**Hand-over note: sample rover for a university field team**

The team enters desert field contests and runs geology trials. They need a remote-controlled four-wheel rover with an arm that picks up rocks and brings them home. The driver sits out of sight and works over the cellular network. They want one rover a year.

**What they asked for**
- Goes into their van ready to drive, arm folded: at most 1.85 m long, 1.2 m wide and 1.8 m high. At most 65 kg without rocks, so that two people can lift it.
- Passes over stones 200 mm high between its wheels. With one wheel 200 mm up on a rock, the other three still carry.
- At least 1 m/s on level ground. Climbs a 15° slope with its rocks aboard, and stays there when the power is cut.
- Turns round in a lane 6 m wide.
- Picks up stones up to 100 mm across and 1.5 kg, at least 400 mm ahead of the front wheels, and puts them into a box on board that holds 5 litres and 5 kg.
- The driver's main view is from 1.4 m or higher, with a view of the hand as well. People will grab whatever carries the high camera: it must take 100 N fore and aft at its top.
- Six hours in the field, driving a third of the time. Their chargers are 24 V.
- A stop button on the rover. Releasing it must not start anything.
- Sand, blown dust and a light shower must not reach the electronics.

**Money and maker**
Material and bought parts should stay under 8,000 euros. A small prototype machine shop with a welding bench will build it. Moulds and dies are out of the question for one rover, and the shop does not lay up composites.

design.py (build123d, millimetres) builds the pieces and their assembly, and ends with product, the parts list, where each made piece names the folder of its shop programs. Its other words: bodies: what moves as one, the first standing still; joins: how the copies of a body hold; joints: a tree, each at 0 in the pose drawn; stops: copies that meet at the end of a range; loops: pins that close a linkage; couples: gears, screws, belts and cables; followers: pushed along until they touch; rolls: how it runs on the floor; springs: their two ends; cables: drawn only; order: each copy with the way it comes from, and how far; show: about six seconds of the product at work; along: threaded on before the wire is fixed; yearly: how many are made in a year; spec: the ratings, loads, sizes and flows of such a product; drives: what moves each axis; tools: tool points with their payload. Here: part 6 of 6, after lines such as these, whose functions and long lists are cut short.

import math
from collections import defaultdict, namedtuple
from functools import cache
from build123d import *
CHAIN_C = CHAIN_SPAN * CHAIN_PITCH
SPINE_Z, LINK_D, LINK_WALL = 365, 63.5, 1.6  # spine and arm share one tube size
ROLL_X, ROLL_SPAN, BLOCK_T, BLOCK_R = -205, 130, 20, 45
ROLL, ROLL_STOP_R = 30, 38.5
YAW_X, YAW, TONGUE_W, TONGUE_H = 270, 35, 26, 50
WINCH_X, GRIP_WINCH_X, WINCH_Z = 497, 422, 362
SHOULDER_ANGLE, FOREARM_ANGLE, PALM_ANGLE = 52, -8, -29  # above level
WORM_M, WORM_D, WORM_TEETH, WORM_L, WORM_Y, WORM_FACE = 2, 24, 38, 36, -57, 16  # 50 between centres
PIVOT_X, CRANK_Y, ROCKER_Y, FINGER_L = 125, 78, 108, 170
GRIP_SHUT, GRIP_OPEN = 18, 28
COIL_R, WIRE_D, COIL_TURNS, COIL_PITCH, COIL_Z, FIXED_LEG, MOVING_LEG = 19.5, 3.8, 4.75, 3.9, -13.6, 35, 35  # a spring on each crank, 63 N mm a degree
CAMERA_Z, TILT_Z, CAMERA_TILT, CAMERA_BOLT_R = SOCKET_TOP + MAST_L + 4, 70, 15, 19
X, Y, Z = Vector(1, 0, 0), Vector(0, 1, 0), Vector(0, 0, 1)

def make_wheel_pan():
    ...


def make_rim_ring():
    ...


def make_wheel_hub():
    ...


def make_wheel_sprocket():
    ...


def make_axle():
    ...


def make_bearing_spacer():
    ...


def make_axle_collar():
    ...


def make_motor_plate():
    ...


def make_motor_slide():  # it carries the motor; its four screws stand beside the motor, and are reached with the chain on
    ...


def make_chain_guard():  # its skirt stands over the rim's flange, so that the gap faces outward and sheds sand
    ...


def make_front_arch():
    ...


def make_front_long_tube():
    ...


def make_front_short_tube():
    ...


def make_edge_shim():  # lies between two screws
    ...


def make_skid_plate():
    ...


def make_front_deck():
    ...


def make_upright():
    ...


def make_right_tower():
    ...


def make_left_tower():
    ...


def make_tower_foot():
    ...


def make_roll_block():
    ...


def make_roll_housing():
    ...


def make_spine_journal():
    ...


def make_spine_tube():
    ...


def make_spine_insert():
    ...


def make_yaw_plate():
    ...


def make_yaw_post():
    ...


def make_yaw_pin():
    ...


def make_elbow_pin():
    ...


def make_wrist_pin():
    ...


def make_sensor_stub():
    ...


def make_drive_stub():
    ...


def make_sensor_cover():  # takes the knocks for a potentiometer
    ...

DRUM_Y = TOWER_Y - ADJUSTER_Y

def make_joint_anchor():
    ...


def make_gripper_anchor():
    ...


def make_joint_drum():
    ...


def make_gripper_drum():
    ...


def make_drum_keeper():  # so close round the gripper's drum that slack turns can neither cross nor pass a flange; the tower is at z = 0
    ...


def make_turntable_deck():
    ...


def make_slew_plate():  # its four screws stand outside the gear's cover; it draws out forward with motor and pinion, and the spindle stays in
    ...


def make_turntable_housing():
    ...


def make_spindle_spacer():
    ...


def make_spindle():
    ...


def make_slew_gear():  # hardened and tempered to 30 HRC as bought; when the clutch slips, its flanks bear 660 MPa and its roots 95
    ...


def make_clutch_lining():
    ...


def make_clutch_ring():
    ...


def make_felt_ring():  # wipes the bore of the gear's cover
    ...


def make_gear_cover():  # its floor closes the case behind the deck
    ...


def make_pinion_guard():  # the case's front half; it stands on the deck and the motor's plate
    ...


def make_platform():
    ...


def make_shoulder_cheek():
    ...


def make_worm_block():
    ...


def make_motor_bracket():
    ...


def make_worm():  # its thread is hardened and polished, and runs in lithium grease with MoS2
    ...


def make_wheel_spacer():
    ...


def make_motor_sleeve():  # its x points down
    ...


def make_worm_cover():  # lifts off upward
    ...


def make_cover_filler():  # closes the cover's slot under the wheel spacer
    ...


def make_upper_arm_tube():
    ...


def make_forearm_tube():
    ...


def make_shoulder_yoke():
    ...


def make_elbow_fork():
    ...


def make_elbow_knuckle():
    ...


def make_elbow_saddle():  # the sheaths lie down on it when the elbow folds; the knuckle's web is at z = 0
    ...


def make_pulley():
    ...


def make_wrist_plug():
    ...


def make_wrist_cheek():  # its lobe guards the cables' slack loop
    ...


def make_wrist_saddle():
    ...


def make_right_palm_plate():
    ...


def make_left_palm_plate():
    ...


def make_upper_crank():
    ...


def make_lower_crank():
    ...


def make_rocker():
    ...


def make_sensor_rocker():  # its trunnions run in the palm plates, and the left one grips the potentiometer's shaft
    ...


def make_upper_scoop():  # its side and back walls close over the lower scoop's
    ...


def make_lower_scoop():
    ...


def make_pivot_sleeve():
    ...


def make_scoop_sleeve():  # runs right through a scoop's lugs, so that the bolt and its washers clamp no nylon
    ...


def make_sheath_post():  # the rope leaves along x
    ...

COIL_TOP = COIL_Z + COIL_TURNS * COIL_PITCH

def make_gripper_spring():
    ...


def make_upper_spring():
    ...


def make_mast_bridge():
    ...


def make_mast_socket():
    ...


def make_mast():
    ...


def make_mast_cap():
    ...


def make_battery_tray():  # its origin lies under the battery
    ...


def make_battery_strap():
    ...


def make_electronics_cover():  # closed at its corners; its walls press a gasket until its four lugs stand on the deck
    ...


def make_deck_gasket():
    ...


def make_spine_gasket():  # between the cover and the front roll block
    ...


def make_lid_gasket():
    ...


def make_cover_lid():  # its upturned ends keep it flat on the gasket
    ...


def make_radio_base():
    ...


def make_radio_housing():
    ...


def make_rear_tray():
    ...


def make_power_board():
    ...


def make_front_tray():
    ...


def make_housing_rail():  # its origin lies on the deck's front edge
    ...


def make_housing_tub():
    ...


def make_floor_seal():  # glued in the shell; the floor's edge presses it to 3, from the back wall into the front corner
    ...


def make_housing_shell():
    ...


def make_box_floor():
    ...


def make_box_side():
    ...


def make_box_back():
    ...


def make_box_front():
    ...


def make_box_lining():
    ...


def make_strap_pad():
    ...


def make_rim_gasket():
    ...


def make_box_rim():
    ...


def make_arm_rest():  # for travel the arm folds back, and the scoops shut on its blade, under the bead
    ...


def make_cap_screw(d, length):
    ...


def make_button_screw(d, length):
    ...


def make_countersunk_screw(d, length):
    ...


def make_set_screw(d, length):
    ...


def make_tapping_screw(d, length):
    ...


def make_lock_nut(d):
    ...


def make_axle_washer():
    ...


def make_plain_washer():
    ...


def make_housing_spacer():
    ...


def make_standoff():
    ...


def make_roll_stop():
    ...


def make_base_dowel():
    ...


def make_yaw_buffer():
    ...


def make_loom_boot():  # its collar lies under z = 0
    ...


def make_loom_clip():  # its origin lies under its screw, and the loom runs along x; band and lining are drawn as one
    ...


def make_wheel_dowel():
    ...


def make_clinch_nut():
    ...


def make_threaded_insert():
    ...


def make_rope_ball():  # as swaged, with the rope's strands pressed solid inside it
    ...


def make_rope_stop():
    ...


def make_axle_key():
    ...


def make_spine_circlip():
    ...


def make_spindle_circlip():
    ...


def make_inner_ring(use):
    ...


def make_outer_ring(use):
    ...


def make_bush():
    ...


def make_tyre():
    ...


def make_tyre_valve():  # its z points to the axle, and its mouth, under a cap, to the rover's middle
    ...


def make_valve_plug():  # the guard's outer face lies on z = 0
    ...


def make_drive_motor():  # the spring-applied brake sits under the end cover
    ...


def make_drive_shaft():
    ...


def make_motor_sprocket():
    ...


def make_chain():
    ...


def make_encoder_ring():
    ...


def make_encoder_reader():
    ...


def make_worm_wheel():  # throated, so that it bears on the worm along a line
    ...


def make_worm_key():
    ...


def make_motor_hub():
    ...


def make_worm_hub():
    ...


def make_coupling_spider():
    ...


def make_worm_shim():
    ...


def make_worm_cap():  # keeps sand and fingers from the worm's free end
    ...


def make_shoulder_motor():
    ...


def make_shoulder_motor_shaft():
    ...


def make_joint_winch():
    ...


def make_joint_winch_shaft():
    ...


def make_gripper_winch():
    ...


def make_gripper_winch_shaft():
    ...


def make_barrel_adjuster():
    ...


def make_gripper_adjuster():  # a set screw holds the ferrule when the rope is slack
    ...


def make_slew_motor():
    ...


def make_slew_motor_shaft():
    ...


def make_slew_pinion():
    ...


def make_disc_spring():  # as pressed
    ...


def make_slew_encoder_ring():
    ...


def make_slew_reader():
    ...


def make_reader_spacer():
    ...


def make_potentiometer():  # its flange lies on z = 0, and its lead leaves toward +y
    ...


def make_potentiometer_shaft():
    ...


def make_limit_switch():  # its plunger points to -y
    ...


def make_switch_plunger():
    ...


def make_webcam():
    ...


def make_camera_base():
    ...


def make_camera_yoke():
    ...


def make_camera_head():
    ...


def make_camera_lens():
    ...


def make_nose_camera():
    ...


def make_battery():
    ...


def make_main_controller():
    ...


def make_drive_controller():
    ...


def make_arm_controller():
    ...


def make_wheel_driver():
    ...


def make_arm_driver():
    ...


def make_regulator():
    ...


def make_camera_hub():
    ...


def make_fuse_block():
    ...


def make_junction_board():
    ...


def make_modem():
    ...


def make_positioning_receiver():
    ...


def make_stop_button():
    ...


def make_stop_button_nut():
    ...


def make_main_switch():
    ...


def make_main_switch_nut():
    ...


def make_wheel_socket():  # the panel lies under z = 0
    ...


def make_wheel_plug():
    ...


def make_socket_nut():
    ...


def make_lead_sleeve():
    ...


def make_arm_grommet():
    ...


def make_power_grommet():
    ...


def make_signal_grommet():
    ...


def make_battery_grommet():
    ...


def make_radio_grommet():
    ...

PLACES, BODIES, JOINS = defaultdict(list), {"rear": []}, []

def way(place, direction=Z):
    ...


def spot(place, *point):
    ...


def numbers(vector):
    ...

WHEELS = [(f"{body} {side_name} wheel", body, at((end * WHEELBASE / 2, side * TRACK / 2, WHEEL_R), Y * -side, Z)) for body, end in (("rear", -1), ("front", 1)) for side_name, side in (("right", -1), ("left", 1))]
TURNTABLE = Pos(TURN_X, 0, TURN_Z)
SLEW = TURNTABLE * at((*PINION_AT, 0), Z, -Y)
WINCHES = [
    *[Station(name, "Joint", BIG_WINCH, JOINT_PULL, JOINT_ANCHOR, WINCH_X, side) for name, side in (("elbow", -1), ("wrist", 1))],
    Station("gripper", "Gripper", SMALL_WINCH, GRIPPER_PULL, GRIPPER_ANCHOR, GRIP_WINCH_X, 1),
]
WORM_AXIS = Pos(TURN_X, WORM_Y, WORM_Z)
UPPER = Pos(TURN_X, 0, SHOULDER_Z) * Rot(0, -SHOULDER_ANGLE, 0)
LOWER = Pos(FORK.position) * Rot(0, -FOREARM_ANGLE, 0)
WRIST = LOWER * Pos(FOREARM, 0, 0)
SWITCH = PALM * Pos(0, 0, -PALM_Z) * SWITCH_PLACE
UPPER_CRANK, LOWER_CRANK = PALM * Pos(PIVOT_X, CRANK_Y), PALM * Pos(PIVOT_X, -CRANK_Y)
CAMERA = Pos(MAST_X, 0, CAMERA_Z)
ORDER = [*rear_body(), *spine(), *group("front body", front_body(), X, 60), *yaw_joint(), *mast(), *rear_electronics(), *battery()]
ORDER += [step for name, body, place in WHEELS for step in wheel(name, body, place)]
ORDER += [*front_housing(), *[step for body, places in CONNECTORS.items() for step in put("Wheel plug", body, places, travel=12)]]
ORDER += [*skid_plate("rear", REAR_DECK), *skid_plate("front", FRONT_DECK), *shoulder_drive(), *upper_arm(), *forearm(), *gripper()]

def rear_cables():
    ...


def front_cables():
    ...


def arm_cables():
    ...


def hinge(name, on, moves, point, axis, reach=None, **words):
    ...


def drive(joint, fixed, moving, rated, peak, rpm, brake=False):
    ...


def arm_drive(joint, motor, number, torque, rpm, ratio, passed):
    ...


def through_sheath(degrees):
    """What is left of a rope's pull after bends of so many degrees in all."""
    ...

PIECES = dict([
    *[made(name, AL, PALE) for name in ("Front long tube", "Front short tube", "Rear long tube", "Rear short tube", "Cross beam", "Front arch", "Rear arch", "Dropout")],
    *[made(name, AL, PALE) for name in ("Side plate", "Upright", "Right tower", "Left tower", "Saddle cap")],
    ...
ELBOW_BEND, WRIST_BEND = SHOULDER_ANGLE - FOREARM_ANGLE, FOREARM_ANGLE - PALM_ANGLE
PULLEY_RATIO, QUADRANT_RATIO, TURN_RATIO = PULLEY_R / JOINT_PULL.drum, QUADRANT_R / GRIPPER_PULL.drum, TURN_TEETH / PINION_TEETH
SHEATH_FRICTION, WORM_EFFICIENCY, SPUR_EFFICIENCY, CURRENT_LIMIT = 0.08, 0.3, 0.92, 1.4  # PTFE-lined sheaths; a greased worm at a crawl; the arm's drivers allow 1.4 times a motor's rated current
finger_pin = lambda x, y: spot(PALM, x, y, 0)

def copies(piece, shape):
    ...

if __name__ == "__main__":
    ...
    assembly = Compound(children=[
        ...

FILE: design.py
        *copies("Button screw M4x10", make_button_screw(4, 10)),  # Button screw M4x10
        *copies("Deck gasket", make_deck_gasket()),  # Deck gasket
        *copies("Rear tray", make_rear_tray()),  # Rear tray
        *copies("Button screw M3x10", make_button_screw(3, 10)),  # Button screw M3x10
        *copies("Lock nut M3", make_lock_nut(3)),  # Lock nut M3
        *copies("Roll housing", make_roll_housing()),  # Roll housing
        *copies("Roll block", make_roll_block()),  # Roll block
        *copies("Roll bearing outer", make_outer_ring("Roll")),  # Roll bearing outer
        *copies("Roll bearing inner", make_inner_ring("Roll")),  # Roll bearing inner
        *copies("Roll stop", make_roll_stop()),  # Roll stop
        *copies("Cap screw M6x16", make_cap_screw(6, 16)),  # Cap screw M6x16
        *copies("Spine tube", make_spine_tube()),  # Spine tube
        *copies("Spine journal", make_spine_journal()),  # Spine journal
        *copies("Spine insert", make_spine_insert()),  # Spine insert
        *copies("Loom boot", make_loom_boot()),  # Loom boot
        *copies("Spine circlip", make_spine_circlip()),  # Spine circlip
        *copies("Front long tube", make_front_long_tube()),  # Front long tube
        *copies("Front short tube", make_front_short_tube()),  # Front short tube
        *copies("Front deck", make_front_deck()),  # Front deck
        *copies("Tower foot", make_tower_foot()),  # Tower foot
        *copies("Front arch", make_front_arch()),  # Front arch
        *copies("Right tower", make_right_tower()),  # Right tower
        *copies("Left tower", make_left_tower()),  # Left tower
        *copies("Upright", make_upright()),  # Upright

        *copies("Edge shim", make_edge_shim()),  # Edge shim
        *copies("Button screw M5x20", make_button_screw(5, 20)),  # Button screw M5x20
        *copies("Yaw plate", make_yaw_plate()),  # Yaw plate
        *copies("Bush", make_bush()),  # Bush
        *copies("Yaw post", make_yaw_post()),  # Yaw post
        *copies("Yaw buffer", make_yaw_buffer()),  # Yaw buffer
        *copies("Cap screw M5x20", make_cap_screw(5, 20)),  # Cap screw M5x20
        *copies("Gripper winch", make_gripper_winch()),  # Gripper winch
        *copies("Gripper winch shaft", make_gripper_winch_shaft()),  # Gripper winch shaft
        *copies("Button screw M4x12", make_button_screw(4, 12)),  # Button screw M4x12
        *copies("Gripper drum", make_gripper_drum()),  # Gripper drum
        *copies("Set screw M4x10", make_set_screw(4, 10)),  # Set screw M4x10
        *copies("Set screw M4x6", make_set_screw(4, 6)),  # Set screw M4x6
        *copies("Gripper anchor", make_gripper_anchor()),  # Gripper anchor
        *copies("Cap screw M5x35", make_cap_screw(5, 35)),  # Cap screw M5x35
        *copies("Gripper adjuster", make_gripper_adjuster()),  # Gripper adjuster
        *copies("Set screw M3x5", make_set_screw(3, 5)),  # Set screw M3x5
        *copies("Drum keeper", make_drum_keeper()),  # Drum keeper
        *copies("Joint winch", make_joint_winch()),  # Joint winch
        *copies("Joint winch shaft", make_joint_winch_shaft()),  # Joint winch shaft
        *copies("Button screw M5x12", make_button_screw(5, 12)),  # Button screw M5x12
        *copies("Joint drum", make_joint_drum()),  # Joint drum
        *copies("Joint anchor", make_joint_anchor()),  # Joint anchor
        *copies("Loom clip", make_loom_clip()),  # Loom clip
        *copies("Plain washer", make_plain_washer()),  # Plain washer
        *copies("Cap screw M5x40", make_cap_screw(5, 40)),  # Cap screw M5x40
        *copies("Barrel adjuster", make_barrel_adjuster()),  # Barrel adjuster
        *copies("Turntable deck", make_turntable_deck()),  # Turntable deck
        *copies("Turntable housing", make_turntable_housing()),  # Turntable housing
        *copies("Cap screw M4x12", make_cap_screw(4, 12)),  # Cap screw M4x12
        *copies("Turntable bearing outer", make_outer_ring("Turntable")),  # Turntable bearing outer
        *copies("Turntable bearing inner", make_inner_ring("Turntable")),  # Turntable bearing inner
        *copies("Spindle spacer", make_spindle_spacer()),  # Spindle spacer
        *copies("Spindle", make_spindle()),  # Spindle
        *copies("Felt ring", make_felt_ring()),  # Felt ring
        *copies("Clutch lining", make_clutch_lining()),  # Clutch lining
        *copies("Slew gear", make_slew_gear()),  # Slew gear
        *copies("Clutch ring", make_clutch_ring()),  # Clutch ring
        *copies("Disc spring", make_disc_spring()),  # Disc spring
        *copies("Button screw M4x16", make_button_screw(4, 16)),  # Button screw M4x16
        *copies("Spindle circlip", make_spindle_circlip()),  # Spindle circlip
        *copies("Slew encoder ring", make_slew_encoder_ring()),  # Slew encoder ring
        *copies("Reader spacer", make_reader_spacer()),  # Reader spacer
        *copies("Slew reader", make_slew_reader()),  # Slew reader
        *copies("Cap screw M3x45", make_cap_screw(3, 45)),  # Cap screw M3x45
        *copies("Slew plate", make_slew_plate()),  # Slew plate
        *copies("Slew motor", make_slew_motor()),  # Slew motor
        *copies("Slew motor shaft", make_slew_motor_shaft()),  # Slew motor shaft
        *copies("Countersunk screw M4x10", make_countersunk_screw(4, 10)),  # Countersunk screw M4x10
        *copies("Slew pinion", make_slew_pinion()),  # Slew pinion
        *copies("Pinion guard", make_pinion_guard()),  # Pinion guard
        *copies("Button screw M4x8", make_button_screw(4, 8)),  # Button screw M4x8
        *copies("Gear cover", make_gear_cover()),  # Gear cover
        *copies("Cap screw M3x16", make_cap_screw(3, 16)),  # Cap screw M3x16
        *copies("Yaw pin", make_yaw_pin()),  # Yaw pin
        *copies("Set screw M5x6", make_set_screw(5, 6)),  # Set screw M5x6
        *copies("Potentiometer", make_potentiometer()),  # Potentiometer
        *copies("Potentiometer shaft", make_potentiometer_shaft()),  # Potentiometer shaft
        *copies("Sensor cover", make_sensor_cover()),  # Sensor cover
        *copies("Cap screw M3x14", make_cap_screw(3, 14)),  # Cap screw M3x14
        *copies("Mast bridge", make_mast_bridge()),  # Mast bridge
        *copies("Mast socket", make_mast_socket()),  # Mast socket
        *copies("Cap screw M5x12", make_cap_screw(5, 12)),  # Cap screw M5x12
        *copies("Mast", make_mast()),  # Mast
        *copies("Mast cap", make_mast_cap()),  # Mast cap
        *copies("Camera base", make_camera_base()),  # Camera base
        *copies("Camera yoke", make_camera_yoke()),  # Camera yoke
        *copies("Camera head", make_camera_head()),  # Camera head
        *copies("Camera lens", make_camera_lens()),  # Camera lens
        *copies("Cap screw M3x10", make_cap_screw(3, 10)),  # Cap screw M3x10
        *copies("Power board", make_power_board()),  # Power board
        *copies("Main controller", make_main_controller()),  # Main controller
        *copies("Drive controller", make_drive_controller()),  # Drive controller
        *copies("Wheel driver", make_wheel_driver()),  # Wheel driver
        *copies("Regulator", make_regulator()),  # Regulator
        *copies("Junction board", make_junction_board()),  # Junction board
        *copies("Tapping screw 2.9x9.5", make_tapping_screw(2.9, 9.5)),  # Tapping screw 2.9x9.5
        *copies("Radio housing", make_radio_housing()),  # Radio housing
        *copies("Stop button", make_stop_button()),  # Stop button
        *copies("Stop button nut", make_stop_button_nut()),  # Stop button nut
        *copies("Radio base", make_radio_base()),  # Radio base
        *copies("Radio grommet", make_radio_grommet()),  # Radio grommet
        *copies("Standoff", make_standoff()),  # Standoff
        *copies("Modem", make_modem()),  # Modem
        *copies("Positioning receiver", make_positioning_receiver()),  # Positioning receiver
        *copies("Button screw M3x5", make_button_screw(3, 5)),  # Button screw M3x5
        *copies("Electronics cover", make_electronics_cover()),  # Electronics cover
        *copies("Threaded insert", make_threaded_insert()),  # Threaded insert
        *copies("Lid gasket", make_lid_gasket()),  # Lid gasket
        *copies("Wheel socket", make_wheel_socket()),  # Wheel socket
        *copies("Socket nut", make_socket_nut()),  # Socket nut
        *copies("Battery grommet", make_battery_grommet()),  # Battery grommet
        *copies("Main switch", make_main_switch()),  # Main switch
        *copies("Main switch nut", make_main_switch_nut()),  # Main switch nut
        *copies("Spine gasket", make_spine_gasket()),  # Spine gasket
        *copies("Cover lid", make_cover_lid()),  # Cover lid
        *copies("Button screw M4x6", make_button_screw(4, 6)),  # Button screw M4x6
        *copies("Battery tray", make_battery_tray()),  # Battery tray
        *copies("Button screw M5x8", make_button_screw(5, 8)),  # Button screw M5x8
        *copies("Battery", make_battery()),  # Battery
        *copies("Battery strap", make_battery_strap()),  # Battery strap
        *copies("Strap pad", make_strap_pad()),  # Strap pad
        *copies("Lock nut M4", make_lock_nut(4)),  # Lock nut M4
        *copies("Wheel hub", make_wheel_hub()),  # Wheel hub
        *copies("Wheel bearing outer", make_outer_ring("Wheel")),  # Wheel bearing outer
        *copies("Wheel bearing inner", make_inner_ring("Wheel")),  # Wheel bearing inner
        *copies("Bearing spacer", make_bearing_spacer()),  # Bearing spacer
        *copies("Wheel sprocket", make_wheel_sprocket()),  # Wheel sprocket
        *copies("Encoder ring", make_encoder_ring()),  # Encoder ring
        *copies("Wheel pan", make_wheel_pan()),  # Wheel pan
        *copies("Tyre", make_tyre()),  # Tyre
        *copies("Rim ring", make_rim_ring()),  # Rim ring
        *copies("Tyre valve", make_tyre_valve()),  # Tyre valve
        *copies("Motor plate", make_motor_plate()),  # Motor plate
        *copies("Axle", make_axle()),  # Axle
        *copies("Cap screw M5x10", make_cap_screw(5, 10)),  # Cap screw M5x10
        *copies("Encoder reader", make_encoder_reader()),  # Encoder reader
        *copies("Motor slide", make_motor_slide()),  # Motor slide
        *copies("Drive motor", make_drive_motor()),  # Drive motor
        *copies("Drive shaft", make_drive_shaft()),  # Drive shaft
        *copies("Button screw M5x10", make_button_screw(5, 10)),  # Button screw M5x10
        *copies("Motor sprocket", make_motor_sprocket()),  # Motor sprocket
        *copies("Chain", make_chain()),  # Chain
        *copies("Chain guard", make_chain_guard()),  # Chain guard
        *copies("Valve plug", make_valve_plug()),  # Valve plug
        *copies("Axle collar", make_axle_collar()),  # Axle collar
        *copies("Axle key", make_axle_key()),  # Axle key
        *copies("Axle washer", make_axle_washer()),  # Axle washer
        *copies("Housing tub", make_housing_tub()),  # Housing tub
        *copies("Clinch nut", make_clinch_nut()),  # Clinch nut
        *copies("Floor seal", make_floor_seal()),  # Floor seal
        *copies("Housing rail", make_housing_rail()),  # Housing rail
        *copies("Power grommet", make_power_grommet()),  # Power grommet
        *copies("Arm grommet", make_arm_grommet()),  # Arm grommet
        *copies("Signal grommet", make_signal_grommet()),  # Signal grommet
        *copies("Front tray", make_front_tray()),  # Front tray
        *copies("Arm controller", make_arm_controller()),  # Arm controller
        *copies("Arm driver", make_arm_driver()),  # Arm driver
        *copies("Fuse block", make_fuse_block()),  # Fuse block
        *copies("Camera hub", make_camera_hub()),  # Camera hub
        *copies("Housing shell", make_housing_shell()),  # Housing shell
        *copies("Nose camera", make_nose_camera()),  # Nose camera
        *copies("Box floor", make_box_floor()),  # Box floor
        *copies("Box side", make_box_side()),  # Box side
        *copies("Box back", make_box_back()),  # Box back
        *copies("Box front", make_box_front()),  # Box front
        *copies("Box lining", make_box_lining()),  # Box lining
        *copies("Box rim", make_box_rim()),  # Box rim
        *copies("Rim gasket", make_rim_gasket()),  # Rim gasket
        *copies("Housing spacer", make_housing_spacer()),  # Housing spacer
        *copies("Button screw M4x20", make_button_screw(4, 20)),  # Button screw M4x20
        *copies("Arm rest", make_arm_rest()),  # Arm rest
        *copies("Wheel plug", make_wheel_plug()),  # Wheel plug
        *copies("Skid plate", make_skid_plate()),  # Skid plate
        *copies("Worm", make_worm()),  # Worm
        *copies("Worm shim", make_worm_shim()),  # Worm shim
        *copies("Worm block", make_worm_block()),  # Worm block
        *copies("Worm bearing outer", make_outer_ring("Worm")),  # Worm bearing outer
        *copies("Worm bearing inner", make_inner_ring("Worm")),  # Worm bearing inner
        *copies("Worm cap", make_worm_cap()),  # Worm cap
        *copies("Worm key", make_worm_key()),  # Worm key
        *copies("Worm hub", make_worm_hub()),  # Worm hub
        *copies("Coupling spider", make_coupling_spider()),  # Coupling spider
        *copies("Motor bracket", make_motor_bracket()),  # Motor bracket
        *copies("Shoulder motor", make_shoulder_motor()),  # Shoulder motor
        *copies("Shoulder motor shaft", make_shoulder_motor_shaft()),  # Shoulder motor shaft
        *copies("Motor hub", make_motor_hub()),  # Motor hub
        *copies("Motor sleeve", make_motor_sleeve()),  # Motor sleeve
        *copies("Platform", make_platform()),  # Platform
        *copies("Base dowel", make_base_dowel()),  # Base dowel
        *copies("Shoulder cheek", make_shoulder_cheek()),  # Shoulder cheek
        *copies("Cap screw M5x16", make_cap_screw(5, 16)),  # Cap screw M5x16
        *copies("Cap screw M4x16", make_cap_screw(4, 16)),  # Cap screw M4x16
        *copies("Cover filler", make_cover_filler()),  # Cover filler
        *copies("Shoulder yoke", make_shoulder_yoke()),  # Shoulder yoke
        *copies("Wheel spacer", make_wheel_spacer()),  # Wheel spacer
        *copies("Wheel dowel", make_wheel_dowel()),  # Wheel dowel
        *copies("Worm wheel", make_worm_wheel()),  # Worm wheel
        *copies("Cap screw M5x50", make_cap_screw(5, 50)),  # Cap screw M5x50
        *copies("Upper arm tube", make_upper_arm_tube()),  # Upper arm tube
        *copies("Elbow fork", make_elbow_fork()),  # Elbow fork
        *copies("Lead sleeve", make_lead_sleeve()),  # Lead sleeve
        *copies("Drive stub", make_drive_stub()),  # Drive stub
        *copies("Sensor stub", make_sensor_stub()),  # Sensor stub
        *copies("Worm cover", make_worm_cover()),  # Worm cover
        *copies("Elbow knuckle", make_elbow_knuckle()),  # Elbow knuckle
        *copies("Pulley", make_pulley()),  # Pulley
        *copies("Elbow saddle", make_elbow_saddle()),  # Elbow saddle
        *copies("Forearm tube", make_forearm_tube()),  # Forearm tube
        *copies("Wrist plug", make_wrist_plug()),  # Wrist plug
        *copies("Wrist cheek", make_wrist_cheek()),  # Wrist cheek
        *copies("Elbow pin", make_elbow_pin()),  # Elbow pin
        *copies("Rope ball", make_rope_ball()),  # Rope ball
        *copies("Left palm plate", make_left_palm_plate()),  # Left palm plate
        *copies("Sheath post", make_sheath_post()),  # Sheath post
        *copies("Limit switch", make_limit_switch()),  # Limit switch
        *copies("Switch plunger", make_switch_plunger()),  # Switch plunger
        *copies("Cap screw M2x10", make_cap_screw(2, 10)),  # Cap screw M2x10
        *copies("Pivot sleeve", make_pivot_sleeve()),  # Pivot sleeve
        *copies("Gripper spring", make_gripper_spring()),  # Gripper spring
        *copies("Upper spring", make_upper_spring()),  # Upper spring
        *copies("Lower crank", make_lower_crank()),  # Lower crank
        *copies("Upper crank", make_upper_crank()),  # Upper crank
        *copies("Rope stop", make_rope_stop()),  # Rope stop
        *copies("Rocker", make_rocker()),  # Rocker
        *copies("Sensor rocker", make_sensor_rocker()),  # Sensor rocker
        *copies("Wrist saddle", make_wrist_saddle()),  # Wrist saddle
        *copies("Right palm plate", make_right_palm_plate()),  # Right palm plate
        *copies("Webcam", make_webcam()),  # Webcam
        *copies("Button screw M5x45", make_button_screw(5, 45)),  # Button screw M5x45
        *copies("Lock nut M5", make_lock_nut(5)),  # Lock nut M5
        *copies("Button screw M4x25", make_button_screw(4, 25)),  # Button screw M4x25
        *copies("Lower scoop", make_lower_scoop()),  # Lower scoop
        *copies("Scoop sleeve", make_scoop_sleeve()),  # Scoop sleeve
        *copies("Button screw M5x50", make_button_screw(5, 50)),  # Button screw M5x50
        *copies("Upper scoop", make_upper_scoop()),  # Upper scoop
        *copies("Wrist pin", make_wrist_pin()),  # Wrist pin
    ])

product = {
    "name": "Four-wheel sample rover",
    "yearly": 1,
    "pieces": PIECES,
    "bodies": BODIES,
    "joins": JOINS,
    "joints": [
        hinge("spine roll", "rear", "spine", (ROLL_X, 0, SPINE_Z), X, (-ROLL, ROLL), holds_by="load"),
        hinge("spine yaw", "spine", "front", (YAW_X, 0, SPINE_Z), Z, (-YAW, YAW), holds_by="load"),
        *[hinge(name, body, name, place.position, Y) for name, body, place in WHEELS],
        *[hinge(name + " motor", body, name + " motor", spot(place, CHAIN_C, 0, 0), Y) for name, body, place in WHEELS],
        hinge("turntable", "front", "turntable", TURNTABLE.position, Z, (-180, 180)),
        hinge("slew pinion", "front", "slew pinion", SLEW.position, Z),
        hinge("shoulder", "turntable", "upper arm", UPPER.position, -Y, (-10 - SHOULDER_ANGLE, 190 - SHOULDER_ANGLE)),
        hinge("worm", "turntable", "worm", WORM_AXIS.position, X),
        hinge("elbow", "upper arm", "forearm", LOWER.position, -Y, (ELBOW_BEND - 135, ELBOW_BEND), after={"shoulder": 55}),  # no catch does this: the controller lifts the hand clear of the housing before it folds
        hinge("wrist", "forearm", "palm", WRIST.position, -Y, (WRIST_BEND - 120, WRIST_BEND + 60)),
        hinge("gripper", "palm", "upper crank", finger_pin(PIVOT_X, CRANK_Y), -Y, (-GRIP_SHUT, GRIP_OPEN)),
        hinge("lower crank", "palm", "lower crank", finger_pin(PIVOT_X, -CRANK_Y), -Y),
        *[hinge(f"{name} rocker", "palm", f"{name} rocker", finger_pin(PIVOT_X, side * ROCKER_Y), -Y) for name, side in (("upper", 1), ("lower", -1))],
        *[hinge(f"{name} scoop", f"{name} crank", f"{name} scoop", finger_pin(PIVOT_X + FINGER_L, side * CRANK_Y), -Y) for name, side in (("upper", 1), ("lower", -1))],
        *[hinge(name + " winch", "front", name + " winch", (x, side * DRUM_Y, WINCH_Z), -Y) for name, *_, x, side in WINCHES],
        {"name": "switch plunger", "type": "slide", "on": "palm", "moves": "switch plunger", "at": numbers(spot(SWITCH, 2.5, -5, 3.2)), "axis": numbers(way(SWITCH, Y)), "range": [0, 0.8]},
        hinge("camera pan", "rear", "camera yoke", CAMERA.position, Z, (-170, 170)),
        hinge("camera tilt", "camera yoke", "camera head", spot(CAMERA, 0, 0, TILT_Z), -Y, (-75, 15)),
    ],
    "stops": [
        *[{"joint": "spine roll", "at": side * ROLL, "between": ["Spine journal-1", "Roll stop-1"]} for side in (-1, 1)],
        *[{"joint": "spine yaw", "at": side * YAW, "between": ["Spine tube-1", buffer]} for side, buffer in ((-1, "Yaw buffer-1"), (1, "Yaw buffer-2"))],
        {"joint": "gripper", "at": GRIP_OPEN, "between": ["Upper crank-1", "Sheath post-1"]},
        {"joint": "gripper", "at": -GRIP_SHUT, "between": ["Upper scoop-1", "Lower scoop-1"]},
    ],
    "loops": [{"between": [f"{name} rocker", f"{name} scoop"], "at": numbers(finger_pin(PIVOT_X + FINGER_L, side * ROCKER_Y)), "axis": [0, -1, 0]} for name, side in (("upper", 1), ("lower", -1))],
    "couples": [
        *[{"follows": name + " motor", "drive": name, "between": [f"Motor sprocket-{k}", f"Wheel sprocket-{k}"], "belt": f"Chain-{k}"} for k, (name, _, _) in enumerate(WHEELS, 1)],
        {"follows": "slew pinion", "drive": "turntable", "ratio": -TURN_RATIO, "between": ["Slew pinion-1", "Slew gear-1"]},
        {"follows": "worm", "drive": "shoulder", "ratio": -WORM_TEETH, "between": ["Worm-1", "Worm wheel-1"]},
        {"follows": "elbow winch", "drive": "elbow", "ratio": PULLEY_RATIO, "cable": True},
        {"follows": "wrist winch", "drive": "wrist", "ratio": PULLEY_RATIO, "cable": True},
        {"follows": "gripper winch", "drive": "gripper", "ratio": QUADRANT_RATIO, "cable": True},  # one rope, which is paid out only while the fingers follow it
        {"follows": "lower crank", "drive": "gripper", "ratio": -1, "between": ["Lower crank-1", "Upper crank-1"]},
    ],
    "followers": [{"joint": "switch plunger", "between": ["Switch plunger-1", "Upper crank-1"], "toward": -1}],
    "springs": [
        {"copy": copy, "from": ["palm", numbers(spot(crank, -FIXED_LEG, side * COIL_R, COIL_Z))], "to": [body, numbers(spot(crank, -COIL_R, side * MOVING_LEG, COIL_TOP))]}
        for copy, body, crank, side in (("Gripper spring-1", "lower crank", LOWER_CRANK, 1), ("Upper spring-1", "upper crank", UPPER_CRANK, -1))
    ],
    "drives": [
        *[drive(name, f"Drive motor-{k}", f"Drive shaft-{k}", 9.8, 29.4, 53, True) for k, (name, _, _) in enumerate(WHEELS, 1)],
        arm_drive("turntable", "Slew motor", 1, 3.5, 10, TURN_RATIO, SPUR_EFFICIENCY),
        arm_drive("shoulder", "Shoulder motor", 1, 5, 60, WORM_TEETH, WORM_EFFICIENCY),
        arm_drive("elbow", "Joint winch", 1, 25, 6, PULLEY_RATIO, through_sheath(240)),
        arm_drive("wrist", "Joint winch", 2, 25, 6, PULLEY_RATIO, through_sheath(420)),
        arm_drive("gripper", "Gripper winch", 1, 12, 5, QUADRANT_RATIO, through_sheath(840)),  # it only opens; the springs shut
        drive("camera pan", "Camera base-1", "Camera yoke-1", 0.1, 0.2, 10),
        drive("camera tilt", "Camera yoke-1", "Camera head-1", 0.1, 0.2, 10),
    ],
    "tools": [{"on": "Lower scoop-1", "at": numbers(finger_pin(PIVOT_X + FINGER_L + 60, -CRANK_Y + 20)), "payload_kg": 1.5}],
    "rolls": {"along": [1, 0, 0], "wheels": [[name, f"Tyre-{k}"] for k, (name, _, _) in enumerate(WHEELS, 1)]},
    # Supply: the 24 V, 20 Ah battery (60 A) feeds the power board by a lead of 2 x 6 mm2 and an XT60 plug.
    #   Rear motor rail, 24 V, 21 A peak: fuse F1 (25 A) and relay K1, then one lead of 2.5 mm2 to each rear wheel driver.
    #   Front motor rail, 24 V, 28 A peak (the arm works only at rest): fuse F2 (30 A) and relay K2, then the power loom (2 x 4 mm2) through the spine to the
    #   fuse block: 15 A and a lead of 1.5 mm2 for each front wheel driver, 5 A and a lead of 0.75 mm2 for each arm driver.
    #   Logic rail, 24 V, 3 A: fuse F3 (5 A) and the main switch, then two regulators, each limited to 3 A and with a lead to the rear junction board.
    #   12 V, 3 A: from that board a lead each to computer, modem and mast camera, and through the signal loom and the front junction board to the nose camera.
    #   5 V, 2.2 A: from that board a lead to the drive controller, and through the loom to the arm controller, front encoders, yaw potentiometer and camera hub.
    #   The controllers feed their own sensors; the receiver and the webcam take their 5 V by USB.
    # Stop: the main switch's start position pulls in K1, K2 and K3; K3 then holds all three through the stop button's first contact. The button cuts every
    #   drive and leaves the logic running, and nothing moves again until it is released and the switch is turned to start. Its second contact, in series with
    #   K3's, has a lead to the drive controller, which zeroes all commands, and allows no start while a driver still reports volts from a stuck relay.
    # Wheel motors (10.5 A peak) and their brakes (0.25 A, on without power, 14 N m at the wheel): a 12 A driver with a brake output each, and a lead
    #   that shares the wheel's plug and socket with the encoder's. The drive controller commands the rear drivers and reads the rear encoders by leads of their own.
    # The signal loom joins the two junction boards. It carries 12 V and 5 V, the RS-485 pair, the nose camera's RS-232 line, and the drive controller's lines
    #   to the front drivers, the front encoders and the yaw potentiometer. Only the supplies and the RS-485 pair are bridged; every other line passes straight through.
    # Commands: the computer is master of the RS-485 bus, which is terminated at both ends; the drive and arm controllers answer only when addressed.
    #   The mast camera's and the nose camera's servos have an RS-232 port of the computer each.
    # Video: the mast camera has its own USB lead, inside the mast, to the computer. Nose camera and webcam have a port each on the powered hub in the
    #   front housing, whose USB cable runs in the signal loom's sleeve to another port of the computer. No USB line touches a junction board.
    # Shoulder motor, slew motor and three winches (2.8 A rated at most, limited to 4 A): a driver and a lead each, commanded by the arm controller, which reads
    #   four potentiometers, the slew encoder and the gripper's limit switch. It cuts a motor whose sensor jumps, leaves its range or doesn't follow within 0.15 s;
    #   so the gripper's winch stops when the scoops meet a rock or each other, with 2 mm of slack. Worms hold all five axes without power.
    "cables": [*rear_cables(), *front_cables(), *arm_cables()],
    "order": ORDER,
    "show": [
        {"move": {"roll": 400, "camera pan": -40, "camera tilt": -30}, "seconds": 1.2},
        {"move": {"spine yaw": 15, "turntable": -20, "gripper": GRIP_OPEN}, "seconds": 0.8},
        {"move": {"shoulder": -37.5, "elbow": 1, "wrist": -15}, "seconds": 1.2},
        {"move": {"gripper": -GRIP_SHUT}, "seconds": 0.6},
        {"move": {"shoulder": 40, "elbow": -30, "wrist": -60, "turntable": 0, "spine yaw": 0}, "seconds": 1.1},
        {"move": {"shoulder": 94, "elbow": -63, "wrist": -97, "camera pan": 0}, "seconds": 1},
        {"move": {"gripper": 0}, "seconds": 0.5},
    ],
    "spec": {
        "grams": 48000,
        "volts": 24,
        "run_hours": 6,
        "loads": [{"on": "Lower scoop-1", "newtons": 15}, {"on": "Box floor-1", "newtons": 50}, {"on": "Mast cap-1", "newtons": 100, "way": [1, 0, 0]}],
    },
}
